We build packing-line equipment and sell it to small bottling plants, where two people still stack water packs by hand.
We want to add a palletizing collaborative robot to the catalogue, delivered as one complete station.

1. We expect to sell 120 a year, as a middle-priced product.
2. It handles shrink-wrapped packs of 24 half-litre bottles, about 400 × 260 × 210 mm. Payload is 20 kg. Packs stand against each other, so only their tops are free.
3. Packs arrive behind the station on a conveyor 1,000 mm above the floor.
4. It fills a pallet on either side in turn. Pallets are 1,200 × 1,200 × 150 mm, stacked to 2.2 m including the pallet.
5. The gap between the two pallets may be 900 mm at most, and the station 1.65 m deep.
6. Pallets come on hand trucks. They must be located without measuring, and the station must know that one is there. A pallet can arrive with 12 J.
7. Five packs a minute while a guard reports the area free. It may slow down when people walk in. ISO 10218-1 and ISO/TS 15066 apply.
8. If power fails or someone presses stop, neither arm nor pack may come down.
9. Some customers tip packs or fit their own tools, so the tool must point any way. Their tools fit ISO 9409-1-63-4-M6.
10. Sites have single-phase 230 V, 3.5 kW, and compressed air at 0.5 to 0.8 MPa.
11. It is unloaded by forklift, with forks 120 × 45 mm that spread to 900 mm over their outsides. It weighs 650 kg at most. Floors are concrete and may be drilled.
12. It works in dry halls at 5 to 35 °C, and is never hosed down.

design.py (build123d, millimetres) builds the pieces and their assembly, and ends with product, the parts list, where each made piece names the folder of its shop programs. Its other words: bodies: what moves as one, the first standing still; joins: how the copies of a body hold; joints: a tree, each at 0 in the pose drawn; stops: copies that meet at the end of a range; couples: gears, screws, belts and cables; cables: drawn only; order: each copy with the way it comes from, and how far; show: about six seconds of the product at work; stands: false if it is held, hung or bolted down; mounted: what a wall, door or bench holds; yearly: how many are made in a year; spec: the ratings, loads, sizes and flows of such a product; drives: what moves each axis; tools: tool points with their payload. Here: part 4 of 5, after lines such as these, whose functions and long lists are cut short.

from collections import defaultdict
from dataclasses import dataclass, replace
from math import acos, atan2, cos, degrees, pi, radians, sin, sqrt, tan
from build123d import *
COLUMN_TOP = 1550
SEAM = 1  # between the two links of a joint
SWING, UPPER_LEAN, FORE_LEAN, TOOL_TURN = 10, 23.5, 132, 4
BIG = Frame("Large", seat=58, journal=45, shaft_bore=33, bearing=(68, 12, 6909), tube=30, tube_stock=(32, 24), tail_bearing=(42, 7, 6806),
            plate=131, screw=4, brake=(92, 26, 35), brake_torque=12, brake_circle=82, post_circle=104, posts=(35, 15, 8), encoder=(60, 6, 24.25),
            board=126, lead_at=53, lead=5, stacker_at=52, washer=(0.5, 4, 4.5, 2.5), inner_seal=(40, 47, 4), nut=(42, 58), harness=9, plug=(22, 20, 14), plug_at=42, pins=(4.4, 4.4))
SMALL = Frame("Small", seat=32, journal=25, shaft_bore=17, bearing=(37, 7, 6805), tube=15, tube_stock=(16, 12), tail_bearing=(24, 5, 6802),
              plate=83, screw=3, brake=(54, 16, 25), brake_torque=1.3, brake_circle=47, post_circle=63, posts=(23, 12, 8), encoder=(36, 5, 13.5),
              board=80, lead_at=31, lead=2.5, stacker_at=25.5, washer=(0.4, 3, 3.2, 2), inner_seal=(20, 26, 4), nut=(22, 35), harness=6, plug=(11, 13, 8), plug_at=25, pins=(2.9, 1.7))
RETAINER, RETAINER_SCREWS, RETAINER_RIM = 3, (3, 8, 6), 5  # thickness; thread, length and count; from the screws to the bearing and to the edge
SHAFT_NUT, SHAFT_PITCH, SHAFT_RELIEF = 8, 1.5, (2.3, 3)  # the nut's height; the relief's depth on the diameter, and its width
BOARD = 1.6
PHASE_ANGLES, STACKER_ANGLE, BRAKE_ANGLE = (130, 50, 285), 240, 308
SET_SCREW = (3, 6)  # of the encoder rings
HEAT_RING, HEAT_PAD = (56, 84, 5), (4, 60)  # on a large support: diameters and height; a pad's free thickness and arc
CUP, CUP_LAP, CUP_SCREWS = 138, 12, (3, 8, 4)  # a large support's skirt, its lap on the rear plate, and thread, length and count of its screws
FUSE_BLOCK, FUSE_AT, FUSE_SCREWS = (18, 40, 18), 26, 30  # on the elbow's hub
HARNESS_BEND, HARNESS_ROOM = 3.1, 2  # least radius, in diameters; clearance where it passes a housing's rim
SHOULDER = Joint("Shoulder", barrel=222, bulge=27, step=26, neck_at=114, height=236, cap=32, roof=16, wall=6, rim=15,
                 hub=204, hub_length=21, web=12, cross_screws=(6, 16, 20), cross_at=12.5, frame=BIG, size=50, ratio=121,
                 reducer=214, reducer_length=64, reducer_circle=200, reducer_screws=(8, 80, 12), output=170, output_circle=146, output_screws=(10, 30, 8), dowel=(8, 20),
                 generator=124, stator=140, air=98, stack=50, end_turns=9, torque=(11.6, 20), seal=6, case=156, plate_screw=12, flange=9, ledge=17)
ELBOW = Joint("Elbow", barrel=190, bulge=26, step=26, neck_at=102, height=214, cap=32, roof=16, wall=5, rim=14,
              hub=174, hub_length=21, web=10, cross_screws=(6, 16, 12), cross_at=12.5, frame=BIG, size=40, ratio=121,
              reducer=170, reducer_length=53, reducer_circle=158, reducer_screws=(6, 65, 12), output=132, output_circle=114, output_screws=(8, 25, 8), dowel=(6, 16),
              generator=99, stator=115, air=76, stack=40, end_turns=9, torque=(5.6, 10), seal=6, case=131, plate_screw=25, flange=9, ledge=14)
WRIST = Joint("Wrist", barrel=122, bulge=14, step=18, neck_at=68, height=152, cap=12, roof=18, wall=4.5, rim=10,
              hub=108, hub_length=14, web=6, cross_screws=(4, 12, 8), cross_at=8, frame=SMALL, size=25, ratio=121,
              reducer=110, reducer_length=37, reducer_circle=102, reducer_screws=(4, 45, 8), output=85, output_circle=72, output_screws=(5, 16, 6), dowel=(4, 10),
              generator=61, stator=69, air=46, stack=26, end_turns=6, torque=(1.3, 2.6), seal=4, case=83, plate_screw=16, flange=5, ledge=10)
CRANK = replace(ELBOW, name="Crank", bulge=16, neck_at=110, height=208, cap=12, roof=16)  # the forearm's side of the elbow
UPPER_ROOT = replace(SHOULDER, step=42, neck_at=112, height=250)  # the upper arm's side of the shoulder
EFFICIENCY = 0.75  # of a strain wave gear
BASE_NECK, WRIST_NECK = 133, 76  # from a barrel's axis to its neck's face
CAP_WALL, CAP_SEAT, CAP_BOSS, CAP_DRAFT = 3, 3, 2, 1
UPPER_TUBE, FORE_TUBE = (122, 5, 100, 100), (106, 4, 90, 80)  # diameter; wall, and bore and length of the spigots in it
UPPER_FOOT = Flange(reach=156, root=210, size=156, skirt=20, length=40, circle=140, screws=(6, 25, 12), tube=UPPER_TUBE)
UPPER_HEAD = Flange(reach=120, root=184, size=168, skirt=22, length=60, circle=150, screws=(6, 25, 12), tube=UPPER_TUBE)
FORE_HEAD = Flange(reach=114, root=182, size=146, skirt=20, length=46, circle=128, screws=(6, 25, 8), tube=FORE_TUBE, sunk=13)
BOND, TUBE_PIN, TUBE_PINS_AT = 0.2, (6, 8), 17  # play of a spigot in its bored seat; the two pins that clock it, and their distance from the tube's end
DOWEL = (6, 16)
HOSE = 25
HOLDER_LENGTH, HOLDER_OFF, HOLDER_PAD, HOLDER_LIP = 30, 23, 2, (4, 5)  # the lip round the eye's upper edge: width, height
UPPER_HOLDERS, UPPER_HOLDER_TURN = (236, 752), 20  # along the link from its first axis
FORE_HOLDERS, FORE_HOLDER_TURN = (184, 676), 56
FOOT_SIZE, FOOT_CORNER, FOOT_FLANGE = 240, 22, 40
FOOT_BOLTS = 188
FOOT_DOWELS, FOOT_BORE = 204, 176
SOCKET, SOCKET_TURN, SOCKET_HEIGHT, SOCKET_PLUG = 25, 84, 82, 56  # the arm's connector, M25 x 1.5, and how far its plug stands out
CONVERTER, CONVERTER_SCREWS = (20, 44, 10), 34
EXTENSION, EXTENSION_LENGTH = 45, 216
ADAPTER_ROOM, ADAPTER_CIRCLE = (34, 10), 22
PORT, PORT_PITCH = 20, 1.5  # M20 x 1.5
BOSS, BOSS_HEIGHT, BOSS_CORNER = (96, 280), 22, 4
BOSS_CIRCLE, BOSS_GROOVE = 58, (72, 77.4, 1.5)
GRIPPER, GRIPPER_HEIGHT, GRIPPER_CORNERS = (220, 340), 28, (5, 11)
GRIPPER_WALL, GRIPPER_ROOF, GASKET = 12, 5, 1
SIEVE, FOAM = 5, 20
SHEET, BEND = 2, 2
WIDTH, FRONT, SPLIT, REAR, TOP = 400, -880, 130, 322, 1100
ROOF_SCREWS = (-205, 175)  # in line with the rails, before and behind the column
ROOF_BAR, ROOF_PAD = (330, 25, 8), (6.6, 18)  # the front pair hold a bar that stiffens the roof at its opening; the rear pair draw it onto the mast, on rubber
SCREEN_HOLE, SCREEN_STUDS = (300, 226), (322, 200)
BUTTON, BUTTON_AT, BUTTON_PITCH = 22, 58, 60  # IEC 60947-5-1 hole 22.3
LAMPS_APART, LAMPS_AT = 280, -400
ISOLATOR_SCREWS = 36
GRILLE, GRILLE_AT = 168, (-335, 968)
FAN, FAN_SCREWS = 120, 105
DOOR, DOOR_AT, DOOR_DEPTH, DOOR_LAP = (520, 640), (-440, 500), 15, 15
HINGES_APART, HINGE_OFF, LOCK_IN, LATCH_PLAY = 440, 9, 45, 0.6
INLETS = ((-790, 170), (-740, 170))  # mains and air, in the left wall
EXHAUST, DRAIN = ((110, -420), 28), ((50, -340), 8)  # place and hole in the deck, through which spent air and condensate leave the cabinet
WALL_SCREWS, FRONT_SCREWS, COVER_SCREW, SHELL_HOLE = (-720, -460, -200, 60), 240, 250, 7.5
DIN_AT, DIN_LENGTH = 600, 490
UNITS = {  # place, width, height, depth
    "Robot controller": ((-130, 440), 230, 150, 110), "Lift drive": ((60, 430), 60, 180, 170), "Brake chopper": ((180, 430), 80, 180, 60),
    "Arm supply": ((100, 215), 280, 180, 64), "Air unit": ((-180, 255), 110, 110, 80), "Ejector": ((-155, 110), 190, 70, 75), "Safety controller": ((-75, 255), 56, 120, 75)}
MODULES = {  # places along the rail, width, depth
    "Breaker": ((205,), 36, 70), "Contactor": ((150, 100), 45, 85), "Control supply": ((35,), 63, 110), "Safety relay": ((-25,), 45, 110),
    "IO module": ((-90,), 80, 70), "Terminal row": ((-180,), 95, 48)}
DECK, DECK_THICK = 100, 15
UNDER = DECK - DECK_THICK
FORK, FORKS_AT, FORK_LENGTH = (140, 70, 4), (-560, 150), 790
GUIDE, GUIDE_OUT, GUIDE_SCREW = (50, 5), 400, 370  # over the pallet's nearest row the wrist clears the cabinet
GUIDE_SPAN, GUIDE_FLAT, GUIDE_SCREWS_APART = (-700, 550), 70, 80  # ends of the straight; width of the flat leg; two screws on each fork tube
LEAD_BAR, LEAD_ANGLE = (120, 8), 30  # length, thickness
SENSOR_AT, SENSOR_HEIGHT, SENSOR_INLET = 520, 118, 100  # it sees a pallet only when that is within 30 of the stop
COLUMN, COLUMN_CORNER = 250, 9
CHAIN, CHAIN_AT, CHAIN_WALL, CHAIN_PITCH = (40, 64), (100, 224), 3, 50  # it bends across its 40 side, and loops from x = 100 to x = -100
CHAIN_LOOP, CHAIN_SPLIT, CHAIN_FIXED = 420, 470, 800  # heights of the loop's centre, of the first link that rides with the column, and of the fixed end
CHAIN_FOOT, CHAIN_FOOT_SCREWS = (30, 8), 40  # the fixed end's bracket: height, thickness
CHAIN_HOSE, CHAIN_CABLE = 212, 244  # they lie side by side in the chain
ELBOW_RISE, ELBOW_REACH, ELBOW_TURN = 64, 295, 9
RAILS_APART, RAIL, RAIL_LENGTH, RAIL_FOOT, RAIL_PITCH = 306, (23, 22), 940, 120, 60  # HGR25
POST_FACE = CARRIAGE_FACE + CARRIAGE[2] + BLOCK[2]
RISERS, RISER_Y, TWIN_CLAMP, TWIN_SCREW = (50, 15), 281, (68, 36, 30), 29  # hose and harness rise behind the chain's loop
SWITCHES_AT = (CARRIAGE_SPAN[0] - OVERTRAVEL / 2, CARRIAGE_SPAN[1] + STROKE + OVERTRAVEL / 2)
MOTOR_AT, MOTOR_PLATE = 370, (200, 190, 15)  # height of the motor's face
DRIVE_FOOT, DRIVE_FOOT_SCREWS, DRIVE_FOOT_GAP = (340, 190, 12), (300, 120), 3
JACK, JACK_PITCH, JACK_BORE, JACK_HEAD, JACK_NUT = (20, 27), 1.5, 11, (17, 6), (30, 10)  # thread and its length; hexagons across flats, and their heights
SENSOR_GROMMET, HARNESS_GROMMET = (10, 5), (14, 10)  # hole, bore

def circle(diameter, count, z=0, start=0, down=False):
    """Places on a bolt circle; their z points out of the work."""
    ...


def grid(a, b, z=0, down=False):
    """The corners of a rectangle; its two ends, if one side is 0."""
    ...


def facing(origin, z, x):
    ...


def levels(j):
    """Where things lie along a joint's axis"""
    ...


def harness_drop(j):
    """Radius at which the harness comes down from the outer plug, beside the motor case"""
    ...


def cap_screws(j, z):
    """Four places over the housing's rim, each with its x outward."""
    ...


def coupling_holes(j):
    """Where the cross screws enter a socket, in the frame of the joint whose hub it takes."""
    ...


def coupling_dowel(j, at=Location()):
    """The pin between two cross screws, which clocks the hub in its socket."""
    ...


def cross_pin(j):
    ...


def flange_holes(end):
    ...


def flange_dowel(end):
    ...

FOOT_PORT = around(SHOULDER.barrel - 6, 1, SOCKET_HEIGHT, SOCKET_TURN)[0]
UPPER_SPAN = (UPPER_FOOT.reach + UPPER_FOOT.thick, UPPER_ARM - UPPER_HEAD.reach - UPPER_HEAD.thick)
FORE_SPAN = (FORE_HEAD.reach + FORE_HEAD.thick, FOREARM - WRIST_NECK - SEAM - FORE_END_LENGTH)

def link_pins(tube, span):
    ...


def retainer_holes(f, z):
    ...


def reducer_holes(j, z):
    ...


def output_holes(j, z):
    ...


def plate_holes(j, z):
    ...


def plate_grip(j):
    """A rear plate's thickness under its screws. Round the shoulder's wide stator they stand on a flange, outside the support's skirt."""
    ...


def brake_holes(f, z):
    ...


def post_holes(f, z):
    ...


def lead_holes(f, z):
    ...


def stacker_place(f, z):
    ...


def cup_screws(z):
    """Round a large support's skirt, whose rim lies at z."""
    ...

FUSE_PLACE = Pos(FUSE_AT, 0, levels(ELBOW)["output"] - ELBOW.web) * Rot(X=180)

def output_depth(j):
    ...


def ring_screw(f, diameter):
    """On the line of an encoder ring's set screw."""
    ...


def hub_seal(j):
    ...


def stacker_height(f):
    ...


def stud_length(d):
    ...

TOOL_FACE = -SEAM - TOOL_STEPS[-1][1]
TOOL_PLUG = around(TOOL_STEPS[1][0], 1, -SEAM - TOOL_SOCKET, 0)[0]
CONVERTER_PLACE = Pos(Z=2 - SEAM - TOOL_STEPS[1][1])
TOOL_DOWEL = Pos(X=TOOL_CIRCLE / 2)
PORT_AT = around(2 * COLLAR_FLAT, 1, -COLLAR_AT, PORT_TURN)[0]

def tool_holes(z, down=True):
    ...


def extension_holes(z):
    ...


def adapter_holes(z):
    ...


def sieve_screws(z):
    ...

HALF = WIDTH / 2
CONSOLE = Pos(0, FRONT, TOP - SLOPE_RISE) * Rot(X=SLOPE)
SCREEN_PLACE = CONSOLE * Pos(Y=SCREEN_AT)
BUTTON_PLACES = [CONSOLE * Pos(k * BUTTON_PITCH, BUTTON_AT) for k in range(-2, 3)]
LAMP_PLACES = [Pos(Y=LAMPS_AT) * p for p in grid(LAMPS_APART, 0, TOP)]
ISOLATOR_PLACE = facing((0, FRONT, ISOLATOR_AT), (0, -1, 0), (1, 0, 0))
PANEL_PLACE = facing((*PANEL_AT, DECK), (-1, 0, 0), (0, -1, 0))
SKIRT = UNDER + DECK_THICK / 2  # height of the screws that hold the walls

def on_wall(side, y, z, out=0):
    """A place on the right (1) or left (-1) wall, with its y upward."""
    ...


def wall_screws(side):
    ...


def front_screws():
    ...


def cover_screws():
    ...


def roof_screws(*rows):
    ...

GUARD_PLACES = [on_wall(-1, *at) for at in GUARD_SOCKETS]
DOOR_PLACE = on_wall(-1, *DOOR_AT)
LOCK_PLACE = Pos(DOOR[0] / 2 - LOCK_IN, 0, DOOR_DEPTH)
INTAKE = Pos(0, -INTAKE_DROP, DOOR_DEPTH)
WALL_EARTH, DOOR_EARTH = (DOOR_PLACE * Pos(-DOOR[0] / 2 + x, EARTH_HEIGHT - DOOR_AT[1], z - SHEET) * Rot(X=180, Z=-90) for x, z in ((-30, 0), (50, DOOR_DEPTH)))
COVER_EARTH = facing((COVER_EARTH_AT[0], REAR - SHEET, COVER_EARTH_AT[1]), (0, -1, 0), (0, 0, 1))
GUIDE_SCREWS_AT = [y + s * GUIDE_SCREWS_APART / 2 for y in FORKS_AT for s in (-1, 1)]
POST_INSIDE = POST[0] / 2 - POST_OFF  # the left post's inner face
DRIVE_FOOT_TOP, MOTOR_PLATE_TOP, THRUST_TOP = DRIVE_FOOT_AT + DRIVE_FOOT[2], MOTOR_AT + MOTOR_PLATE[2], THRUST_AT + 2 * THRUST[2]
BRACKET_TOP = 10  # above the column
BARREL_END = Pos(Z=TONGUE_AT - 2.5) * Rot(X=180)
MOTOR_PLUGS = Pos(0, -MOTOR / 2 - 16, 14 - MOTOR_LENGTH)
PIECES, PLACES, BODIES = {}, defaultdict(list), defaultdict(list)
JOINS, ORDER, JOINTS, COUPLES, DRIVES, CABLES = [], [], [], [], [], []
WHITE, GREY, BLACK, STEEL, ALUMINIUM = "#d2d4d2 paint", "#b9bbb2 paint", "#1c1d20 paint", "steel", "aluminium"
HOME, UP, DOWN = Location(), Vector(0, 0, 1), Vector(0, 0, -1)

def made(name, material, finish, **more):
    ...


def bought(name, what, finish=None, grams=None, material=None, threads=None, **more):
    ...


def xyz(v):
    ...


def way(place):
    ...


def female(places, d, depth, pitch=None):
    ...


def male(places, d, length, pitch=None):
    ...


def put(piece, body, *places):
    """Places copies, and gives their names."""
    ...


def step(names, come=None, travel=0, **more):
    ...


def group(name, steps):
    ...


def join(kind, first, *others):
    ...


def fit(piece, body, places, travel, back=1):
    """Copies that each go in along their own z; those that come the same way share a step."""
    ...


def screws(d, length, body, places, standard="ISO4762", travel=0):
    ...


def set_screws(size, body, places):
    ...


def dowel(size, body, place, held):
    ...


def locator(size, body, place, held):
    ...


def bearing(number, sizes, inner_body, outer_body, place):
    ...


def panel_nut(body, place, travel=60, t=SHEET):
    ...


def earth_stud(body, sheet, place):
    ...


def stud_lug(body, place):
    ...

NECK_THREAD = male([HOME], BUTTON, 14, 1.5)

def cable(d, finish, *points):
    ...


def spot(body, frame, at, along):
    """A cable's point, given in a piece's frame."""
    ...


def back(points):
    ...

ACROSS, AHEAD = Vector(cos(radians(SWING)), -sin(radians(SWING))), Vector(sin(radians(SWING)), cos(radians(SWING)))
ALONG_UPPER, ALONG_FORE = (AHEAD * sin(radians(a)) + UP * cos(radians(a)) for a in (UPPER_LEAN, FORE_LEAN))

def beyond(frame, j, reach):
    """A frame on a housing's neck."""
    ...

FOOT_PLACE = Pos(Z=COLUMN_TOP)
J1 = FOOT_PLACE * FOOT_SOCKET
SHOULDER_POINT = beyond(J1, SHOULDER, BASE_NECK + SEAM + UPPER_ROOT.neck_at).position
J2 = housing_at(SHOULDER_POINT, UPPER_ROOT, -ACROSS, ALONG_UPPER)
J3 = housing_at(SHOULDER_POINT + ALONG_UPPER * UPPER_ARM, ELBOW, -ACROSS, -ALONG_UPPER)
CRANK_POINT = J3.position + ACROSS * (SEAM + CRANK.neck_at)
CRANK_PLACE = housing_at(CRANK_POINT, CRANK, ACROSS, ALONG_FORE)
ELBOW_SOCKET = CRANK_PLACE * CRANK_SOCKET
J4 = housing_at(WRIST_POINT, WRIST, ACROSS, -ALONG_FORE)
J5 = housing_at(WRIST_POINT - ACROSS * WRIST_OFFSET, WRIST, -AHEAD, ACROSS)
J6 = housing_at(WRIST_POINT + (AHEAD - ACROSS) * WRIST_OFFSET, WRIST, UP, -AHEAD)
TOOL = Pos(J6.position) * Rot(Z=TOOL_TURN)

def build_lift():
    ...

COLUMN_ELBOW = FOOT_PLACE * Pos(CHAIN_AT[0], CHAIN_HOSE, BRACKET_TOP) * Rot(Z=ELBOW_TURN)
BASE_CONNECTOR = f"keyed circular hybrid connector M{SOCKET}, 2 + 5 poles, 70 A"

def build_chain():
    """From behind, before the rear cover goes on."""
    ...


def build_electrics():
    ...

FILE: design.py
def build_cabinet():
    frame, sheet = "frame", "steel DC01"
    console, front, right, left = (put(made(name, sheet, GREY), frame, HOME) for name in ("Console", "Front panel", "Right wall", "Left wall"))
    join("weld", console, front, right, left)
    join("weld", front, right, left)
    steps = step(console) + step(right + left, DOWN, 40) + step(front, (0, -1, 0), 40)

    door = put(made("Door", sheet, GREY), "door", DOOR_PLACE)
    hinges = [DOOR_PLACE * Pos(-DOOR[0] / 2 - HINGE_OFF, s * HINGES_APART / 2, HINGE_OFF) for s in (-1, 1)]
    halves = (("Hinge pin", frame, Rot(Z=180)), ("Hinge socket", "door", Rot(X=180)))  # the upper hinge is welded on upside down, so the door can't be lifted off
    pins, sockets = (put(bought(name, "weld-on hinge 12 x 80", GREY, 35, "mild steel S235"), body, hinges[0], hinges[1] * turn) for name, body, turn in halves)
    join("weld", left, pins)
    join("weld", door, sockets)
    steps += step(door, way(DOOR_PLACE), 30) + [s for pair in zip(pins, sockets) for s in step(list(pair), way(DOOR_PLACE), 30)]
    steps += earth_stud(frame, left, WALL_EARTH) + earth_stud("door", door, DOOR_EARTH) + stud_lug(frame, WALL_EARTH) + stud_lug("door", DOOR_EARTH)
    lock, latch = DOOR_PLACE * LOCK_PLACE, "cam lock M22 with tongue"
    barrel = put(bought("Lock", latch, "chrome", 45, threads=NECK_THREAD), "door", lock) + put(bought("Lock barrel", latch, "chrome", 15, threads=female([BARREL_END], 6, 9)), "lock", lock)
    steps += step(barrel, way(lock), 30) + panel_nut("door", lock) + fit(bought("Lock tongue", "cam lock tongue 41 x 18 x 3", "zinc steel", 19), "lock", [lock], 10, -1)
    steps += screws(6, 8, "lock", [lock * BARREL_END * Pos(Z=0.5)])
    JOINTS.extend([{"name": "door lock", "type": "hinge", "on": "door", "moves": "lock", "at": xyz(lock.position), "axis": xyz(way(lock)), "range": [0, 90], "holds_by": barrel},
                   {"name": "door", "type": "hinge", "on": frame, "moves": "door", "at": xyz(hinges[0].position), "axis": [0, 0, -1], "range": [0, 170], "after": {"door lock": 90}, "holds_by": "hand"}])

    panel = "12 inch touch panel 24 V 15 W"
    face = put(bought("Screen", panel, "#77777c plastic", 2300, threads=male(grid(*SCREEN_STUDS), 4, 10)), frame, SCREEN_PLACE) + put(bought("Screen glass", panel, "#c4c6de plastic", 120), frame, SCREEN_PLACE)
    join("glue", face[:1], face[1:])
    steps += step(face, way(CONSOLE), 60) + fit(bought("Nut M4", "ISO4032 M4"), frame, [SCREEN_PLACE * p for p in grid(*SCREEN_STUDS, -SHEET, down=True)], 12)
    bought("Selector", "selector switch 22 mm, 24 V, two positions that stay and one that springs back", "black plastic", 45, threads=NECK_THREAD)
    bought("Stop button", "emergency stop button 22 mm, two break contacts", "#d23c3c plastic", 55, threads=NECK_THREAD)
    bought("Push button", "lit push button 22 mm, 24 V", "stainless steel", 30, threads=NECK_THREAD)
    for name, at in zip(("Selector", "Stop button", *["Push button"] * 3), BUTTON_PLACES):
        steps += fit(name, frame, [at], 60) + panel_nut(frame, at)
    for at, colour in zip(LAMP_PLACES, ("white", "green")):
        what, name = f"LED dome lamp 50 mm, 24 V 1 W, {colour}", colour.capitalize() + " lamp"
        lamp = put(bought(name, what, "black plastic", 50, threads=NECK_THREAD), frame, at) + put(bought(name + " dome", what, "white plastic" if colour == "white" else "#7dffb0 plastic", 15), frame, at)
        steps += step(lamp, UP, 40) + panel_nut(frame, at, 30)
    switch, at = "rotary isolator 230 V 32 A, lockable", ISOLATOR_PLACE
    steps += fit(bought("Isolator", switch, "black plastic", 160, threads=female(grid(ISOLATOR_SCREWS, ISOLATOR_SCREWS, -SHEET), 4, 12)), frame, [at], 20, -1)
    steps += fit(bought("Isolator plate", switch, "#e0bc3c plastic", 25), frame, [at], 20) + screws(4, 16, frame, [at * p for p in grid(ISOLATOR_SCREWS, ISOLATOR_SCREWS, 5)])
    steps += fit(bought("Isolator knob", switch, "#a8321e plastic", 20), frame, [at], 20)
    bought("Grille", "louvred vent with filter mat and M4 inserts, 168 square", "#d8dad6 plastic", 170, threads=female(grid(FAN_SCREWS, FAN_SCREWS, down=True), 4, 7.5))
    inlet, outlet = DOOR_PLACE * INTAKE, on_wall(1, *GRILLE_AT)
    steps += fit("Grille", frame, [outlet], 20) + fit("Grille", "door", [inlet], 20) + fit(bought("Fan", "fan 24 V 6 W, 120 x 38", "black plastic", 250), frame, [outlet], 20, -1)
    steps += screws(4, 45, frame, [outlet * p for p in grid(FAN_SCREWS, FAN_SCREWS, -SHEET - 38, down=True)]) + screws(4, 8, "door", [inlet * p for p in grid(FAN_SCREWS, FAN_SCREWS, -SHEET, down=True)], travel=60)
    bought("Inlet gland", "gland M22 x 1.5 with strain relief", "black plastic", 18, threads=male([HOME], BUTTON, 10, 1.5))
    for at in (on_wall(-1, *p) for p in INLETS):
        steps += fit("Inlet gland", frame, [at], 20) + panel_nut(frame, at, 20)
    bought("Guard socket", "panel socket M12, 8 poles, 24 V, for a 22 mm hole", "nickel", 30, threads=NECK_THREAD + female([Pos(Z=4)], 12, 10, 1))
    bought("Bridging plug", "bridging plug M12, 8 poles", "black plastic", 12, threads=male([Pos(Z=4)], 12, 8, 1))
    for at in GUARD_PLACES:
        steps += fit("Guard socket", frame, [at], 30) + panel_nut(frame, at, 30) + fit("Bridging plug", frame, [at], 15)
    grommets = put(bought("Grommet", "rubber grommet {} x {}".format(*SENSOR_GROMMET), "black rubber", 1, "rubber"), frame, *[on_wall(s, SENSOR_INLET, SENSOR_HEIGHT) for s in (1, -1)])
    steps += step(grommets[:1], (1, 0, 0), 10) + step(grommets[1:], (-1, 0, 0), 10)
    bought("Roof screw", "ISO7380 M6x16", "zinc steel")
    steps += fit(made("Roof bar", "mild steel S235", "zinc steel"), frame, [Pos(0, ROOF_SCREWS[0], TOP - SHEET)], 20, -1) + fit("Roof screw", frame, roof_screws(ROOF_SCREWS[0]), 22)

    pad = bought("Roof pad", "self-adhesive rubber washer {} x {} x 3".format(*ROOF_PAD), "black rubber", 1, "rubber")
    order = fit(pad, frame, [p * Pos(Z=-SHEET) for p in roof_screws(ROOF_SCREWS[1])], 10) + step(group("cabinet", steps), UP, COLUMN_TOP)
    return order + fit("Roof screw", frame, roof_screws(ROOF_SCREWS[1]), 22) + screws(6, 12, frame, wall_screws(1) + wall_screws(-1) + front_screws(), "ISO7380")


def build_cover_and_guides():
    frame, steel = "frame", "mild steel S235"
    cover = put(made("Rear cover", "steel DC01", GREY), frame, HOME)
    order = step(group("rear cover", step(cover) + earth_stud(frame, cover, COVER_EARTH) + stud_lug(frame, COVER_EARTH)), (0, 1, 0), 200)
    order += screws(6, 12, frame, cover_screws() + [on_wall(s, COVER_SCREW, SKIRT) for s in (-1, 1)], "ISO7380")
    bought("Pallet sensor", "photoelectric sensor M12, 24 V", "nickel", 25, threads=male([Pos(Z=-0.5)], 12, 25, 1))
    bought("Sensor nut", "thin lock nut M12 x 1", "nickel", 4, threads=female([Pos(Z=4)], 12, 4, 1))
    for name, side in (("Pallet guide", 1), ("Left pallet guide", -1)):
        holes, at, hand = [Pos(side * GUIDE_SCREW, y, UNDER) for y in GUIDE_SCREWS_AT], Pos(side * GUIDE_OUT, 0, UNDER), Rot(Y=180 * (side < 0))
        guide = put(made(name, steel, "zinc steel"), frame, at)
        nose = put(made("Lead in bar", steel, "zinc steel"), frame, at * Pos(0, GUIDE_SPAN[0], sum(GUIDE) / 2) * hand * Rot(Z=90 - LEAD_ANGLE))
        stop = put(made("Pallet stop", steel, "zinc steel"), frame, at * Pos(0, GUIDE_SPAN[1], GUIDE[0] / 2) * hand)
        join("weld", guide, nose, stop)
        order += step(group(name.lower(), step(guide) + step(nose, UP, 60) + step(stop, (0, 1, 0), 30)), UP, 60) + screws(8, 20, frame, [p * Pos(Z=GUIDE[1]) for p in holes])
        nuts = put(bought("Nut M8", "ISO4032 M8"), frame, *[p * Pos(Z=-FORK[2]) * Rot(X=180) for p in holes])
        order += step(nuts, path=[xyz(DOWN * 15), [side * 50, 0, 0]])  # they go in by the fork tubes' mouths
        eye = on_wall(side, SENSOR_AT, SENSOR_HEIGHT, GUIDE_OUT - HALF)
        order += fit("Pallet sensor", frame, [eye], 35) + fit("Sensor nut", frame, [eye * Pos(Z=-GUIDE[1]) * Rot(X=180)], 30)
    return order


# ---------------------------------------------------------------- the six joints
REDUCER_GRAMS = {50: (4300, 3900, 1700), 40: (2400, 2100, 900), 25: (650, 570, 220)}  # fixed ring, output, wave generator
MOTOR_GRAMS = {50: (2300, 1100), 40: (1360, 420), 25: (340, 130)}  # stator, rotor
AXES = {  # parent link, moved link, way of the axis, range about the pose, degrees a second
    "J1": ("column", "shoulder", UP, (SWING - 180, SWING + 180), 120),
    "J2": ("shoulder", "upper arm", -ACROSS, (-180 - UPPER_LEAN, 180 - UPPER_LEAN), 120),
    "J3": ("upper arm", "forearm", -ACROSS, (UPPER_LEAN - FORE_LEAN - 150, UPPER_LEAN - FORE_LEAN + 150), 120),
    "J4": ("forearm", "wrist 1", -ACROSS, (-180, 180), 180),
    "J5": ("wrist 1", "wrist 2", AHEAD, (-180, 180), 180),
    "J6": ("wrist 2", "tool", UP, (-180, 180), 180)}
INWARD, OUTWARD = {}, {}  # the harness: from the hub to the inner plug, and from the outer plug into the neck


def build_joint(axis, j, casting, at, socket, body, out):
    """The drive in its housing, which stands at the frame at and moves with body; its hub stands in socket and moves with out."""
    f, z, spin, alloy = j.frame, levels(j), axis + " rotor", "aluminium 6061-T6"
    up, down, level = way(at), -way(at), lambda name, frame=at: frame * Pos(Z=z[name])
    gear = f"hollow strain wave reducer size {j.size}, {j.ratio}:1, with crossed-roller bearing, {j.reducer} x {j.reducer_length}"
    motor = f"frameless servo motor {j.stator} x {j.stack}, 48 V, {j.torque[0]} N m"
    holding, (fixed, moving, wave), (coil, magnets) = f"power-off brake 24 V, {f.brake_torque} N m, {f.brake[0]} across", REDUCER_GRAMS[j.size], MOTOR_GRAMS[j.size]
    large = f is BIG

    shaft = put(made(f"{j.name} rotor shaft", "steel C45", STEEL), spin, at)
    magnet = put(bought(f"{j.name} rotor", motor, "dark grey paint", magnets), spin, at)
    front, rear = (bearing(f.bearing[2], (f.journal, *f.bearing[:2]), spin, body, level(name)) for name in ("front bearing", "rear bearing"))
    join("glue", shaft, magnet)
    join("press", shaft, front[0], rear[0])
    armature = group(f"{axis} armature", step(shaft) + step(magnet, up, 120) + step(rear[0] + rear[1], up, 80))

    case = put(made(f"{j.name} motor case", alloy, ALUMINIUM), body, at)
    winding = put(bought(f"{j.name} stator", motor, "copper", coil), body, at)
    join("glue", case, winding)
    steps = step(case) + step(winding, up, 90) + step(front[0] + front[1], down, 30)
    steps += fit(made(f"{f.name} retainer", "structural steel S355", "blackened steel"), body, [level("retainer")], 20, -1)
    steps += screws(*RETAINER_SCREWS[:2], body, [at * p * Pos(Z=-0.2) for p in retainer_holes(f, z["retainer"])], "ISO10642")
    steps += step(armature, up, 150)  # a sleeve through the retainer backs the inner ring while the shaft is pressed in
    steps += fit(bought(f"{f.name} wave washer", "wave spring washer for a {} bearing, {} thick, {} waves, {} high when free".format(f.bearing[0], *f.washer), STEEL), body, [level("rear bearing") * Pos(Z=f.bearing[1])], 70)
    steps += fit(made(f"{j.name if j.case > f.plate else f.name} rear plate", alloy, ALUMINIUM), body, [level("plate")], 80)
    steps += screws(f.screw, j.plate_screw, body, [level("plate") * p for p in plate_holes(j, plate_grip(j))])
    generator = put(bought(f"{j.name} wave generator", gear, STEEL, wave), spin, at)
    lock = bought(f"{f.name} shaft nut", f"slotted round nut GB/T 810, M{f.nut[0]} x {SHAFT_PITCH}", "blackened steel", 75 if large else 33, threads=female([Pos(Z=SHAFT_NUT)], f.nut[0], SHAFT_NUT, SHAFT_PITCH))
    steps += step(generator, down, 50) + fit(lock, spin, [level("generator") * Pos(Z=-SHAFT_NUT)], 30, -1)  # the shaft is held by the brake's flat meanwhile
    stop = put(bought(f"{f.name} brake", holding, "zinc steel", 850 if large else 190), body, level("brake"))
    disc = put(bought(f"{f.name} brake disc", holding, "dark grey paint", 35 if large else 8), spin, level("brake"))
    splined = put(bought(f"{f.name} brake hub", holding, STEEL, 85 if large else 28), spin, level("brake"))
    steps += step(stop + disc + splined, up, 50) + screws(f.screw, f.brake[2], body, [at * p for p in brake_holes(f, z["brake"] + f.brake[1])])

    def encoder(name, bore, grams, body, place):
        thread = female(ring_screw(f, f.encoder[0]), SET_SCREW[0], (f.encoder[0] - bore) / 2)
        what = f"two-track magnetic encoder ring {f.encoder[0]} x {bore}, absolute, on a hub with set screw"
        return fit(bought(f"{f.name} {name}", what, "black plastic", grams, threads=thread), body, [place], 30) + set_screws(SET_SCREW, body, [place * p for p in ring_screw(f, bore + 2 * SET_SCREW[1])])

    def posts(k, height):
        name = f"Standoff M{f.screw}x{f.posts[k]}"
        threads = male([HOME], f.screw, stud_length(f.screw)) + female([Pos(Z=f.posts[k])], f.screw, min(f.posts[k] - 1, 8))
        return fit(bought(name, f"hexagon standoff M{f.screw} x {f.posts[k]}, male and female", "brass", threads=threads), body, [at * p for p in post_holes(f, height)], 15)

    steps += encoder("motor encoder ring", f.journal - 4, 30 if large else 9, spin, level("motor ring"))
    race_ring = put(bought(f"{j.name} reducer", gear, STEEL, fixed), body, at)
    output = put(bought(f"{j.name} reducer output", gear, STEEL, moving, threads=female(output_holes(j, z["output"]), j.output_screws[0], output_depth(j))), out, socket)
    lip = put(bought(f"{f.name} inner seal", "rotary lip seal {} x {} x {}".format(*f.inner_seal), "black rubber", material="rubber NBR"), out, level("inner seal", socket))
    tube = put(made(f"{j.name} output shaft", "steel C45", STEEL), out, socket)
    join("press", output, lip)
    join("glue", tube, output)
    steps += step(group(f"{axis} reducer", step(race_ring + output) + step(lip, up, 50) + step(tube, up, 70)), down, z["drive board"])

    reader, pair = put(made(f"{f.name} encoder board", "FR4", "green"), body, level("encoder board")), "board-to-board connector 2 x 7, 2 mm pitch, 2 A, 125 V"
    header = put(bought(f"{f.name} stacker", f"{pair}: header for a stack of {stacker_height(f)}", "black plastic", 2), body, at * stacker_place(f, z["encoder board"] + BOARD))
    join("solder", reader, header)
    steps += posts(0, z["brake"]) + step(group(f"{axis} encoder board", step(reader) + step(header, up, 10)), up, 40)
    steps += screws(f.screw, 2 * f.screw, body, [at * p for p in post_holes(f, z["encoder board"] + BOARD)]) if large else posts(1, z["encoder board"] + BOARD)
    steps += encoder("output encoder ring", f.tube, 40 if large else 12, out, level("output ring"))
    steady = put(made(f"{f.name} support", alloy, ALUMINIUM), body, level("support"))
    tail = bearing(f.tail_bearing[2], (f.tube, *f.tail_bearing[:2]), out, body, level("tail bearing"))
    join("glue", steady, tail[1])
    bush = bought(f"{f.name} lead grommet", f"rubber grommet {f.lead + 2} x {f.lead + 0.5}", "black rubber", 0.5, "rubber")
    bushes = fit(bush, body, [level("support") * p for p in lead_holes(f, f.screw)], 15)
    steps += step(group(f"{axis} support", step(steady) + step(tail[0] + tail[1], down, 80) + bushes), up, 90) + posts(2, z["support"] + f.screw)
    if large:
        steps += screws(*CUP_SCREWS[:2], body, [at * p * Pos(Z=-0.2) for p in cup_screws(z["brake"] - CUP_LAP)], "ISO10642")
        bought("Heat pad", f"self-adhesive thermal gap pad, 6 W/mK, {HEAT_PAD[0]} thick", "light blue rubber", 7, "silicone")
        pads = put("Heat pad", body, *[level("support") * Rot(Z=angle) * Pos(Z=f.screw + HEAT_RING[2]) for angle in PHASE_ANGLES])
        join("glue", steady, pads)
        steps += step(pads, up, 20)
    driver = put(made(f"{f.name} drive board", "FR4", "green"), body, level("drive board"))
    bought(f"{f.name} plug", f"keyed power and signal connector pair, 2 + 5 poles, {'90' if large else '30'} A", "yellow plastic", 22 if large else 4)
    plugs = put(f"{f.name} plug", body, *[at * p for p in circle(2 * f.plug_at, 2, z["drive board"] + BOARD)])
    receiver = put(bought("Stacker socket", f"{pair}: socket", "black plastic", 1), body, at * stacker_place(f, z["drive board"]))
    join("solder", driver, plugs, receiver)
    steps += step(group(f"{axis} drive board", step(driver) + step(plugs, up, 20) + step(receiver, down, 10)), up, 20)
    steps += screws(f.screw, 2 * f.screw, body, [at * p for p in post_holes(f, z["drive board"] + BOARD)])

    shell = put(made(casting, "aluminium A356", WHITE), body, at)
    seal = put(bought(f"{j.name} seal", "rotary lip seal {} x {} x {}".format(*hub_seal(j)), "black rubber", material="rubber NBR"), body, at)
    join("press", shell, seal)
    steps = step(shell) + step(group(f"{axis} drive", steps), down, j.height + 40) + screws(*j.reducer_screws[:2], body, [at * p for p in reducer_holes(j, z["ring"])])
    steps += step(seal, down, 20) + fit(made(f"{j.name} liner", "PA12", "white plastic"), out, [socket], j.height + 20, -1)
    flange = put(made(f"{j.name} hub", "aluminium 7075-T6", ALUMINIUM), out, socket)
    clock = locator(j.dowel, out, level("output", socket) * Pos(X=j.output_circle / 2), flange)  # on the bench, with the hub's back on the anvil, so that no bearing takes the force
    steps += step(group(f"{axis} hub", step(flange) + clock), down, 30) + screws(*j.output_screws[:2], out, [socket * p for p in output_holes(j, z["output"] - j.web)])

    parent, child, direction, limits, speed = AXES[axis]
    JOINTS.extend([{"name": axis, "type": "hinge", "on": parent, "moves": child, "at": xyz(at.position), "axis": xyz(direction), "range": list(limits)},
                   {"name": spin, "type": "hinge", "on": body, "moves": spin, "at": xyz(at.position), "axis": xyz(direction)}])
    COUPLES.append({"follows": spin, "drive": axis, "ratio": j.ratio if body == parent else -j.ratio, "between": generator + output, "unit": True})
    DRIVES.append({"joint": axis, "by": winding + magnet, "rated": int(j.torque[0] * j.ratio * EFFICIENCY), "peak": REDUCER_PEAK[j.size], "speed": speed, "brake": True})

    def riser(d, finish, radius, angle, low, high):
        cable(d, finish, *[spot(body, at * Rot(Z=angle), (radius, 0, h), (0, 0, 1)) for h in (low, high)])

    for angle in PHASE_ANGLES:
        riser(f.lead, "orange plastic", f.lead_at, angle, z["rear bearing"] - 3, z["drive board"])
    for finish, side in (("red plastic", -2), ("black plastic", 2)):
        riser(1.2, finish, f.brake[0] / 2 - 1, BRAKE_ANGLE + side, z["brake"] + f.brake[1], z["encoder board"])
    bend, high, mouth, drop = HARNESS_BEND * f.harness, z["drive board"] + BOARD + f.plug[2] / 2 + 0.5, f.plug_at + f.plug[0] / 2, harness_drop(j)
    INWARD[axis] = [spot(out, at, (0, 0, -SEAM - j.hub_length + 8), (0, 0, 1)), spot(body, at, (0, 0, high - bend), (0, 0, 1)), spot(body, at, (f.plug[0] - mouth, 0, high), (-1, 0, 0))]
    OUTWARD[axis] = [spot(body, at, (mouth, 0, high), (1, 0, 0)), spot(body, at, (drop, 0, high + mouth - drop), (0, 0, -1)),
                     spot(body, at, (drop, 0, j.neck_at + bend), (0, 0, -1)), spot(body, at, (drop + bend, 0, j.neck_at), (1, 0, 0))]
    return group(f"{axis} joint", steps)


REDUCER_PEAK = {50: 1400, 40: 800, 25: 217}  # N m at the joint


def coupling(j, socket, body, inside=None):
    """Dowel and cross screws through a socket into the hub that was fitted last, or into the piece inside; then the gap ring over them."""
    (d, length, _), size = j.cross_screws, cross_pin(j)
    name, finish = ("Forearm gap ring", "#1c1d20 rubber") if inside else (f"{j.name} gap ring", "#d2d4d2 rubber")
    band = put(made(name, "TPU", finish, folder=f"{j.name.lower()}_gap_ring"), body, socket)
    hub_copy = inside or [f"{j.name} hub-{len(PLACES[j.name + ' hub'])}"]
    steps = dowel(size, body, coupling_dowel(j, socket)[0] * Pos(Z=-size[1] / 2 - 0.2), hub_copy)
    return steps + screws(d, length, body, [socket * p * Pos(Z=-0.2) for p in coupling_holes(j)], "ISO10642") + step(band, in_place="opened")


def lid(j, at, body):
    return fit(made(f"{j.name} cap", "ABS", "#d2d4d2 plastic"), body, [at], 50) + screws(j.frame.screw, 12, body, [at * p for p in cap_screws(j, j.height + CAP_SEAT)])


def bolted(name, end, seat, body):
    """Each screw comes in beside the tube, then down its hole; the shroud goes over them."""
    places = [seat * p * Pos(Z=end.thick) for p in flange_holes(end)]
    bolts, cover = screws(*end.screws[:2], body, places)[0]["put"], put(made(f"{name} shroud", "PA12", "#1c1d20 plastic", flexible=True), body, seat)
    return [{"put": [bolt], "path": [xyz(way(at) * (end.length + end.screws[1])), xyz(at.x_axis.direction * 60)]} for bolt, at in zip(bolts, places)] + step(cover, in_place="opened")


def link(name, body, start, size, span, sleeves):
    tube = put(made(f"{name} tube", "aluminium 6061-T6", BLACK), body, start)
    steps = step(tube)
    for piece, at in sleeves:
        copy = put(made(piece, "aluminium 6061-T6", BLACK), body, at)
        join("glue", tube, copy)
        steps += step(copy, -way(at), size[3] + 10)
    for at in link_pins(size, span):
        steps += dowel(TUBE_PIN, body, start * at * Pos(Z=-TUBE_PIN[1] / 2 - 0.2), tube)
    return group(name.lower(), steps)


def hose_holders(size, tube, body, link_frame, places, turn):
    """Two holders strapped to a tube; gives the steps, and the hose's way through them."""
    frames, steps = [link_frame * Rot(Z=turn) * Pos(Z=z) for z in places], []
    for at in frames:
        holder = put(made(f"{size} hose holder", "PA12", "black plastic"), body, at)
        band = put(bought(f"{size} strap", f"worm-drive hose clamp {tube[0] - 12} to {tube[0] + 8}", "stainless steel", 60, "stainless steel 304", flexible=True), body, at)
        join("clamp", band, holder, ["Upper arm tube-1" if size == "Upper" else "Forearm tube-1"])
        steps += step(holder, at.x_axis.direction, 30) + step(band, in_place="opened")
    return steps, [spot(body, at, (tube[0] / 2 + HOLDER_OFF, 0, s * HOLDER_LENGTH / 2), (0, 0, 1)) for at in frames for s in (-1, 1)]

def build_column_head():
    body, top = "column", FOOT_PLACE
    order = [s for p in grid(0, FOOT_DOWELS) for s in dowel((8, 20), body, top * p, ["Column top-1"])]
    order += fit(made("Foot", "aluminium A356", WHITE), body, [top], 30) + screws(12, 55, body, [top * p for p in grid(FOOT_BOLTS, FOOT_BOLTS, FOOT_FLANGE - 2)])
    return order + fit(bought("Base socket", BASE_CONNECTOR, "nickel", 60, threads=male([HOME], SOCKET, 10, 1.5)), body, [top * FOOT_PORT], 14)


def build_arm():
    order = step(build_joint("J1", SHOULDER, "Base housing", J1, J1, "shoulder", "column"), UP, 40) + coupling(SHOULDER, J1, "column")
    socket = beyond(J1, SHOULDER, BASE_NECK + SEAM)
    order += step(build_joint("J2", UPPER_ROOT, "Shoulder housing", J2, socket, "upper arm", "shoulder"), way(J2), 40) + coupling(SHOULDER, socket, "shoulder")

    low, high = beyond(J2, UPPER_ROOT, UPPER_FOOT.reach), beyond(J3, ELBOW, UPPER_HEAD.reach)
    upper = link("Upper arm", "upper arm", facing(SHOULDER_POINT, ALONG_UPPER, ACROSS), UPPER_TUBE, UPPER_SPAN, (("Shoulder sleeve", low), ("Elbow sleeve", high)))
    order += dowel(DOWEL, "upper arm", low * flange_dowel(UPPER_FOOT)[0], ["Shoulder housing-1"]) + step(upper, ALONG_UPPER, 30) + bolted("Shoulder", UPPER_FOOT, low, "upper arm")
    socket = ELBOW_SOCKET
    elbow = build_joint("J3", ELBOW, "Elbow housing", J3, socket, "upper arm", "forearm")
    ORDER[-1]["steps"] += dowel(DOWEL, "upper arm", high * flange_dowel(UPPER_HEAD)[0], ["Elbow housing-1"])
    order += step(elbow, ALONG_UPPER, 30) + bolted("Elbow", UPPER_HEAD, high, "upper arm")
    order += fit(bought("Wrist fuse", "terminal block with 30 A blade fuse, 58 V", "black plastic", 25), "forearm", [socket * FUSE_PLACE], 30)
    order += screws(4, 25, "forearm", [socket * FUSE_PLACE * p for p in grid(0, FUSE_SCREWS, FUSE_BLOCK[2])])
    order += fit(made("Crank housing", "aluminium A356", WHITE), "forearm", [CRANK_PLACE], 40) + coupling(ELBOW, socket, "forearm")

    high, low = beyond(CRANK_PLACE, CRANK, FORE_HEAD.reach), beyond(J4, WRIST, WRIST_NECK + SEAM)
    fore = link("Forearm", "forearm", facing(CRANK_POINT, ALONG_FORE, ACROSS), FORE_TUBE, FORE_SPAN, (("Crank sleeve", high), ("Wrist sleeve", low)))
    order += dowel(DOWEL, "forearm", high * flange_dowel(FORE_HEAD)[0], ["Crank housing-1"]) + step(fore, ALONG_FORE, 40) + bolted("Crank", FORE_HEAD, high, "forearm")
    sockets = [low, beyond(J5, WRIST, WRIST_NECK + SEAM), beyond(J6, WRIST, WRIST_NECK + SEAM), TOOL]
    for k, (axis, at) in enumerate((("J4", J4), ("J5", J5), ("J6", J6))):
        body, out = AXES[axis][:2]
        joined = coupling(WRIST, sockets[k], body, None if k else ["Wrist sleeve-1"])
        order += step(build_joint(axis, WRIST, "Wrist housing", at, sockets[k + 1], body, out), -way(sockets[k]), 30) + joined
    steps = step(put(made("Tool flange", "aluminium 6061-T6", ALUMINIUM), "tool", TOOL))
    steps += fit(bought("Tool converter", "potted converter 48 V to 24 V 1 A, with the bus's end resistor", "black plastic", 18), "tool", [TOOL * CONVERTER_PLACE], 60)
    steps += screws(3, 16, "tool", [TOOL * CONVERTER_PLACE * p for p in grid(0, CONVERTER_SCREWS, CONVERTER[2])])
    order += step(group("tool flange", steps), DOWN, 30) + coupling(WRIST, TOOL, "tool")
    order += fit(bought("Tool socket", "tool connector M8, 24 V 1 A", "nickel", 6, threads=male([HOME], 8, 10, 1)), "tool", [TOOL * TOOL_PLUG], 15)
    for j, at, body in ((SHOULDER, J1, "shoulder"), (SHOULDER, J2 * Pos(Z=UPPER_ROOT.height - SHOULDER.height), "upper arm"), (ELBOW, J3, "upper arm"), (CRANK, CRANK_PLACE, "forearm"), (WRIST, J4, "forearm"), (WRIST, J5, "wrist 1"), (WRIST, J6, "wrist 2")):
        order += lid(j, at, body)
    return order


FLANGE_PLACE = TOOL * Pos(Z=TOOL_FACE)
GRIPPER_PLACE = FLANGE_PLACE * Pos(Z=-EXTENSION_LENGTH - BOSS_HEIGHT)
PAD_PLACE = GRIPPER_PLACE * Pos(Z=-GRIPPER_HEIGHT - GASKET - SIEVE)
TOOL_ELBOW = FLANGE_PLACE * PORT_AT


def build_gripper():
    alloy, body, dark, at = "aluminium 6061-T6", "tool", "#222222 paint", GRIPPER_PLACE
    order = locator(DOWEL, body, FLANGE_PLACE * TOOL_DOWEL * Rot(X=180), ["Tool flange-1"])
    adapter, stem, collar = (put(made(name, alloy, finish), body, FLANGE_PLACE) for name, finish in (("Adapter", ALUMINIUM), ("Extension", ALUMINIUM), ("Collar", dark)))
    join("glue", stem, collar)  # with anaerobic sealant, as is the boss
    spindle = group("extension", step(adapter) + step(stem, DOWN, 20) + screws(6, 25, body, [FLANGE_PLACE * p for p in adapter_holes(-ADAPTER_ROOM[1])]))
    order += step(spindle, DOWN, 20) + screws(6, 20, body, [FLANGE_PLACE * p for p in tool_holes(-11)]) + step(collar, DOWN, EXTENSION_LENGTH)
    order += fit(bought("Tool elbow", "swivel hose elbow M20 x 1.5 with seal and clamping cuff", "black plastic", 40, threads=male([HOME], PORT, 11, PORT_PITCH)), body, [TOOL_ELBOW], 20)
    order += fit(made("Boss", alloy, dark), body, [at], 20, -1) + screws(5, 20, body, [at * p for p in extension_holes(5.5)])
    join("glue", stem, ["Boss-1"])
    order += fit(bought("O ring", f"ORING {BOSS_GROOVE[0]}x2", material="rubber NBR"), body, [at * Pos(Z=BOSS_GROOVE[2] / 2)], 10, -1)
    order += fit(made("Gripper box", alloy, dark), body, [at], 20, -1) + screws(6, 16, body, [at * p for p in circle(BOSS_CIRCLE, 4, -GRIPPER_ROOF, down=True)])
    order += fit(made("Gripper gasket", "rubber NBR", "black rubber"), body, [at * Pos(Z=-GRIPPER_HEIGHT)], 20, -1)
    sieve, foam = put(made("Sieve plate", alloy, dark), body, PAD_PLACE * Pos(Z=SIEVE)), put(made("Foam pad", "foam", "white foam"), body, PAD_PLACE)
    join("glue", sieve, foam)
    return order + step(group("pad", step(sieve) + step(foam, DOWN, 20)), DOWN, 20) + screws(4, 30, body, [at * p for p in sieve_screws(-4)], travel=62)


STEPS = build_lift() + build_electrics() + build_cabinet() + build_column_head() + build_chain() + build_cover_and_guides() + build_arm() + build_gripper()
UPPER_STEPS, UPPER_EYES = hose_holders("Upper", UPPER_TUBE, "upper arm", facing(SHOULDER_POINT, ALONG_UPPER, -ACROSS), UPPER_HOLDERS, 90 - UPPER_HOLDER_TURN)
FORE_STEPS, FORE_EYES = hose_holders("Fore", FORE_TUBE, "forearm", facing(CRANK_POINT, ALONG_FORE, ACROSS), FORE_HOLDERS, FORE_HOLDER_TURN - 90)
KEYS = put(bought("Keys", "two cabinet keys on a ring", "nickel", 20), "frame", BUTTON_PLACES[1])
join("linked", KEYS, ["Stop button-1"])  # their ring only hangs over the button
STEPS += UPPER_STEPS + FORE_STEPS + step(KEYS, way(CONSOLE), 40)

# ---------------------------------------------------------------- hose and cables
# Supply rails
#   230 V, 20 A: inlet gland - isolator - breaker; from there to the control supply, and through two contactors in series to arm supply and lift drive.
#   Earth: from the inlet to a bar on the bare deck. From there one conductor each, on a lug and screw of its own, to cabinet, door, rear cover, mounting plate, both supplies,
#   the lift drive, whose cable earths the motor, and the terminal row, for the harness's braid. Taking a part off breaks no other part's earth (IEC 60204-1).
#   48 V, 62 A: arm supply - brake chopper - terminal row - chain - base plug - harness, which loops through the two plugs of each drive board. It is a braid over ETFE wires:
#   2 x 6 mm2 to the 30 A fuse behind the crank's cap and 2 x 2.5 mm2 beyond, with five thin ones: CAN FD, and the logic, gate and brake lines.
#   24 V, 10 A: control supply - terminal row - controller, safety controller, safety relay, IO module, screen and fan. The tool socket's 24 V, 1 A comes from the converter in the tool flange.
#   Logic line, 24 V, fused 2 A, always on: each encoder board takes it through a fuse of its own, and makes 5 V and 3.3 V.
#   Gate line, 48 V, fused 2 A, through the safety relay: each drive board makes the 12 V of its gate drivers from it, and from nothing else.
#   Brake line, 24 V, fused 6 A, through the safety relay: the only supply of the six brake coils, each by a fuse of its own.
# Drivers and inputs
#   J1 to J6 motors: the bridge on their drive board, by three orange leads, which are soldered to it. Rated and peak: 51 and 70 A at J1 and J2, 25 and 40 A at J3, 9 and 17 A at the wrist.
#   Brakes: the switch on the encoder board, by a red and a black lead on a plug. Both encoder rings: read chips on the encoder board.
#   Lift motor, its brake and its encoder: lift drive, by a power and a feedback cable.
#   Stop button and reset button: safety relay, stop category 1. Its instant contacts make the controller ramp all axes down, so that the pack stays on the pad. After 0.5 s the delayed
#   ones open gate line, brake line, the lift drive's torque-off input and both contactors. No bridge can then switch and every brake closes, whatever a sinking arm feeds into the bus. The vacuum stays.
#   Guard sockets: safety controller (ISO 10218-1). Each has 24 V, two protective-stop channels and two reduced-speed channels. A protective stop ramps all axes down and watches their standstill.
#   The bridging plugs close the stop channels only: without a scanner or curtain that reports its field free, tool and lift keep to 250 mm/s and stop at a contact force of 140 N (ISO/TS 15066).
#   The safety controller's two processors compare each joint's two encoders, whose checksummed words the joint passes on unchanged, and the lift drive's safe feedback. Force is taken twice, from
#   the motors' currents and from the gears' twist. Its two contacts lie in series with the stop button's, so a broken limit of speed, zone or force, or a lost word, trips the safety relay.
#   Selector: IO module. Held in its third position it feeds the brake line alone, and the joint picked on the screen is eased open, to free a person with the drives dead.
#   Start and pause buttons, lamps, limit switches, pallet sensors, air valve and vacuum switch: IO module. Screen, IO module, lift drive and the arm's bus: controller.
# The outer hose has slack for both pallets, not for the joints' whole ranges; the controller also keeps arm and gripper off the cabinet and off each other.
RUBBER, SHEATH, SIGNAL, AIR, EARTH = "#2a2a26 rubber", "black plastic", "grey plastic", "blue plastic", "green plastic"
X, Y = Vector(1, 0, 0), Vector(0, 1, 0)
SHOULDER_LOOP = ((108, -142, 1608), (34, -195, 1562), (-75, -225, 1526), (-286, -235, 1488), (-385, -220, 1528), (-430, -195, 1646), (-415, -165, 1758), (-379, -125, 1849), (-322, -55, 1955))
ELBOW_LOOP = ((-226, 318, 2695), (-170, 325, 2818), (-43, 305, 2846), (63, 262, 2780), (163, 240, 2686), (245, 305, 2643), (200, 420, 2680))
WRIST_LOOP = ((185, 1015, 2245), (150, 1125, 2180), (95, 1155, 2090))


def drape(body, points, before, after):
    """A smooth run through points, between two fixed ones."""
    run = [before[1], *map(Vector, points), after[1]]
    return [(body, p, (b - p).normalized() + (p - a).normalized()) for a, p, b in zip(run, run[1:], run[2:])]


def chain_run(x, y, height):
    """Under motor and carriage at that height, up through the twin clamp at x, over into the fixed end, and through the chain at y"""
    r, bend, over = CHAIN_AT[0], 80, CHAIN_FIXED + CHAIN_FOOT[0]
    rise = [((x, -COLUMN / 2, height), Y), ((x, RISER_Y - bend, height), Y), ((x, RISER_Y, height + bend), UP), ((x, RISER_Y, over), UP)]
    arch = [(((x - r) / 2, (RISER_Y + y) / 2, over + Vector(x + r, RISER_Y - y).length / 2), (-x - r, y - RISER_Y, 0)), ((-r, y, over), DOWN)]
    loop = [((-r, y, CHAIN_LOOP), DOWN), ((0, y, CHAIN_LOOP - r), X), ((r, y, CHAIN_LOOP), UP), ((r, y, COLUMN_TOP - 6), UP)]
    return [("frame", *p) for p in rise + arch] + [("column", *p) for p in loop]


def terminal(name, shift=0, copy=0):
    """Where a lead leaves a unit (shift along its row) or a rail module (shift 1 above, -1 below)."""
    if name in UNITS:
        (x, y), _, height, depth = UNITS[name]
        return spot("frame", PANEL_PLACE, (x + shift, y + height / 2 - 6, depth - 8), (0, 0, 1))
    places, _, depth = MODULES[name]
    return spot("frame", PANEL_PLACE, (places[copy], DIN_AT + 34 * shift, depth * 0.65), (0, 0, 1))


def behind(place, depth):
    return spot("frame", place, (0, 0, -depth), (0, 0, -1))


def wire(d, finish, start, end, *via):
    """A lead between two terminals, looped out in front of the units."""
    a, b = Vector(start[1]), Vector(end[1])
    if not via:
        middle, clear = (a + b) / 2, min(a.X, b.X) - max((b - a).length / 3, 30)
        via = [("frame", (max(min(clear, -45) if (b - a).length > 150 else clear, -150), middle.Y, middle.Z), (0, b.Y - a.Y, b.Z - a.Z))]
    cable(d, finish, start, *via, *back([end]))


def run_cables():
    nose = spot("column", COLUMN_ELBOW, (0, -ELBOW_REACH, ELBOW_RISE - BRACKET_TOP), (0, -1, 0))
    tail = spot("tool", TOOL_ELBOW, (-24, 0, 20), (1, 0, -0.1))
    shoulder = drape("shoulder", SHOULDER_LOOP, nose, UPPER_EYES[0])
    cable(HOSE, RUBBER, nose, *shoulder, *UPPER_EYES, *drape("upper arm", ELBOW_LOOP, UPPER_EYES[-1], FORE_EYES[0]), *FORE_EYES, *drape("wrist 2", WRIST_LOOP, FORE_EYES[-1], tail), tail)
    (x, y), width, height, depth = UNITS["Ejector"]
    cable(HOSE, RUBBER, spot("frame", PANEL_PLACE, (x - width / 2, y, depth / 2), (-1, 0, 0)), *chain_run(RISERS[0], CHAIN_HOSE, DECK + 40))
    cable(HOSE, RUBBER, ("frame", (*EXHAUST[0], DECK + y - height / 2), DOWN), ("frame", (*EXHAUST[0], UNDER - 30), DOWN))
    (x, y), _, height, depth = UNITS["Air unit"]
    cable(6, AIR, spot("frame", PANEL_PLACE, (x - 15, y - height / 2, depth - 10), (0, -1, 0)), ("frame", (*DRAIN[0], DECK + 140), DOWN), ("frame", (*DRAIN[0], UNDER - 30), DOWN))

    big, small, bend = BIG.harness, SMALL.harness, HARNESS_BEND * BIG.harness
    port = FOOT_PLACE * FOOT_PORT
    level, bow = port.position.Z, port * Pos(Z=CHAIN_CABLE - SHOULDER.barrel / 2 - 1.4 * bend)
    cable(big, SHEATH, terminal("Terminal row", -1), ("frame", (-20, -340, 500), DOWN), ("frame", (0, -300, 170), (0.2, 0.6, -1)), *chain_run(RISERS[1], CHAIN_CABLE, DRIVE_FOOT_TOP + 6),
          ("column", (CHAIN_AT[0], CHAIN_CABLE, level - 1.4 * bend), UP), ("column", (CHAIN_AT[0] - 1.4 * bend, CHAIN_CABLE, level), -X), ("column", bow.position, -way(port)), spot("column", port, (0, 0, SOCKET_PLUG), (0, 0, -1)))
    cable(big, SHEATH, spot("column", port, (0, 0, -6), (0, 0, -1)), ("column", way(port) * bend + UP * level, -way(port)), ("column", (0, 0, level + bend), UP), *INWARD["J1"])
    cable(big, SHEATH, *OUTWARD["J1"], *INWARD["J2"][1:])
    cable(big, SHEATH, *OUTWARD["J2"], *back(OUTWARD["J3"]))
    fuse, top = ELBOW_SOCKET * FUSE_PLACE, FUSE_BLOCK[2]
    loop = (((-FUSE_AT, 0, 45), (0, 0, 1)), ((19 - FUSE_AT, 2, 64), (1, 0, 0)), ((38 - FUSE_AT, 4, 45), (0, 0, -1)), ((4, 6, top), (-0.3, 0, -1)))
    cable(small, SHEATH, *back(INWARD["J3"]), *[spot("forearm", fuse, *p) for p in loop])
    cable(small, SHEATH, spot("forearm", fuse, (0, -6, top), (0, 0, 1)), ("forearm", CRANK_POINT + ALONG_FORE * 70, ALONG_FORE), *back(OUTWARD["J4"]))
    cable(small, SHEATH, *back(INWARD["J4"][1:]), *back(OUTWARD["J5"]))
    cable(small, SHEATH, *back(INWARD["J5"][1:]), *back(OUTWARD["J6"]))
    converter = TOOL * CONVERTER_PLACE
    cable(small, SHEATH, *back(INWARD["J6"]), spot("tool", converter, (0, 0, CONVERTER[2]), (0, 0, -1)))
    cable(4, SHEATH, spot("tool", converter, (CONVERTER[0] / 2, 0, 7), (1, 0, 0)), spot("tool", TOOL * TOOL_PLUG, (0, 0, -10), (0, 0, 1)))

    mains, air = (on_wall(-1, *at) for at in INLETS)
    switch = [spot("frame", ISOLATOR_PLACE, (0, s * 20, -SHEET - 58), (0, 0, -1)) for s in (-1, 1)]
    for d, finish, inlet, out, end, via in ((12, RUBBER, mains, 95, switch[0], ("frame", (-70, -740, 380), UP)), (12, AIR, air, 115, terminal("Air unit", -30), ("frame", (-80, -480, 340), (0.2, 1, 0.8)))):
        lead = [("frame", (-HALF - out, FRONT - 250, d / 2), Y), spot("frame", inlet, (out - 30, 0, out), (-1, 0, 0))]  # they leave forward, clear of the pallet's way
        cable(d, finish, *lead, spot("frame", inlet, (0, 0, 30), (0, 0, -1)), spot("frame", inlet, (0, 0, -14), (0, 0, -1)), via, *back([end]))
    wire(10, AIR, terminal("Air unit", 30), terminal("Ejector", 60))
    wire(8, SHEATH, switch[1], terminal("Breaker", 1), ("frame", (-50, -765, 660), UP))
    for d, finish, a, b in (
            (7, SHEATH, ("Breaker", -1), ("Contactor", -1)), (7, SHEATH, ("Contactor", 1), ("Contactor", 1, 1)), (7, SHEATH, ("Contactor", -1, 1), ("Arm supply", 100)), (7, SHEATH, ("Contactor", -1, 1), ("Lift drive", 16)),
            (7, SHEATH, ("Breaker", -1), ("Control supply", -1)), (9, "red plastic", ("Arm supply", 40), ("Brake chopper", -20)), (6, "red plastic", ("Control supply", 1), ("Terminal row", 1)),
            (5, SIGNAL, ("Terminal row", -1), ("Robot controller", -90)), (5, SIGNAL, ("Terminal row", 1), ("Safety relay", 1)), (5, SIGNAL, ("Terminal row", 1), ("IO module", 1)),
            (4, SIGNAL, ("Safety relay", 1), ("Contactor", 1)), (4, SIGNAL, ("Safety relay", 1), ("Contactor", 1, 1)), (4, SIGNAL, ("Safety relay", -1), ("Lift drive", -16)),
            (5, SIGNAL, ("Safety relay", -1), ("Terminal row", -1)), (4, SIGNAL, ("Safety relay", -1), ("Robot controller", 0)), (9, "red plastic", ("Brake chopper", 20), ("Terminal row", -1)),
            (5, SIGNAL, ("Robot controller", 90), ("Lift drive", -8)), (5, SIGNAL, ("Robot controller", -60), ("Terminal row", -1)), (5, SIGNAL, ("Robot controller", -30), ("IO module", -1)),
            (5, SIGNAL, ("Terminal row", -1), ("Safety controller", -15)), (4, SIGNAL, ("Safety controller", -9), ("Robot controller", 60)),
            (4, SIGNAL, ("Safety controller", -3), ("Safety relay", -1)), (4, SIGNAL, ("Safety controller", 3), ("Lift drive", -20)),
            (4, SIGNAL, ("IO module", -1), ("Air unit", 0)), (4, SIGNAL, ("IO module", -1), ("Ejector", -60))):
        wire(d, finish, terminal(*a), terminal(*b))
    for place, shift in zip(GUARD_PLACES, (15, 9)):
        wire(5, SIGNAL, behind(place, 24), terminal("Safety controller", shift), ("frame", (-60 + shift, -620, place.position.Z + 3 * shift), Y))
    for place, unit_name in zip([BUTTON_PLACES[0], *BUTTON_PLACES], ("Terminal row", "IO module", "Safety relay", "Safety relay", "IO module", "IO module")):
        wire(4, SIGNAL, behind(place, 44), terminal(unit_name, 1), ("frame", (min(place.position.X, 0) - 20, -690, 770), Y))
    for place in LAMP_PLACES:
        wire(4, SIGNAL, behind(place, 24), terminal("IO module", 1), ("frame", (-20, LAMPS_AT - 20, 860), DOWN))
    wire(6, SIGNAL, behind(SCREEN_PLACE, 45), terminal("Robot controller", 30), ("frame", (-50, -520, 800), DOWN))
    for finish, s in (("red plastic", 1), (SHEATH, -1)):
        wire(2, finish, behind(on_wall(1, *GRILLE_AT) * Pos(40 + 2 * s, -54), SHEET + 38), terminal("Terminal row", 1), ("frame", (30, GRILLE_AT[0] + 2 * s, 820), DOWN))
    for d, finish, s in ((9, "orange plastic", 1), (6, SIGNAL, -1)):
        plug_at = Pos(Z=MOTOR_AT) * MOTOR_PLUGS * Pos(X=10 * s)
        wire(d, finish, ("frame", plug_at.position, -Y), terminal("Lift drive", 6 * s), ("frame", plug_at.position - Y * 70, -Y), ("frame", (-95, -480, 440), (0, -1, 1.5)))
    rise, lie = ("frame", (-110, -330, 420), UP), DRIVE_FOOT_TOP + 6
    x, y, (low, high) = POST_INSIDE - RAILS_APART / 2 + 8, POST_FACE + 32, SWITCHES_AT
    for z, lane, turns in ((low, -55, [((x + 30, y + 30, lie), X)]), (high, -45, [((x, y + 72, high - 60), DOWN), ((x, y + 72, lie + 40), DOWN), ((x + 40, y + 60, lie), (1, -0.5, 0))])):
        wire(4, SIGNAL, ("frame", (x, y, z), Y), terminal("IO module", -1), *[("frame", *p) for p in turns], ("frame", (lane, y - 10, lie), -Y), ("frame", (lane, -200, lie), -Y), rise)
    for s in (1, -1):
        along, lane = GUIDE_OUT - GUIDE[0] + 5, DRIVE_FOOT_SCREWS[0] / 2 - JACK_NUT[0]
        run = [((along, SENSOR_AT - 30, UNDER + 12), -Y), ((along, SENSOR_INLET + 40, UNDER + 12), -Y), ((along - 40, SENSOR_INLET, UNDER + 12), -X), ((HALF + 12, SENSOR_INLET, SENSOR_HEIGHT), -X),
               ((lane + 16, SENSOR_INLET, SENSOR_HEIGHT), -X), ((lane, SENSOR_INLET - 16, SENSOR_HEIGHT), -Y), ((lane, -150, SENSOR_HEIGHT), -Y), *[((60, -215, SENSOR_HEIGHT - 10), -X)] * (s > 0)]
        wire(4, SIGNAL, ("frame", (s * (GUIDE_OUT - 26), SENSOR_AT, SENSOR_HEIGHT), -s * X), terminal("IO module", -1),
             *[("frame", (s * at[0], *at[1:]), (s * heading.X, heading.Y, heading.Z)) for at, heading in run], rise)
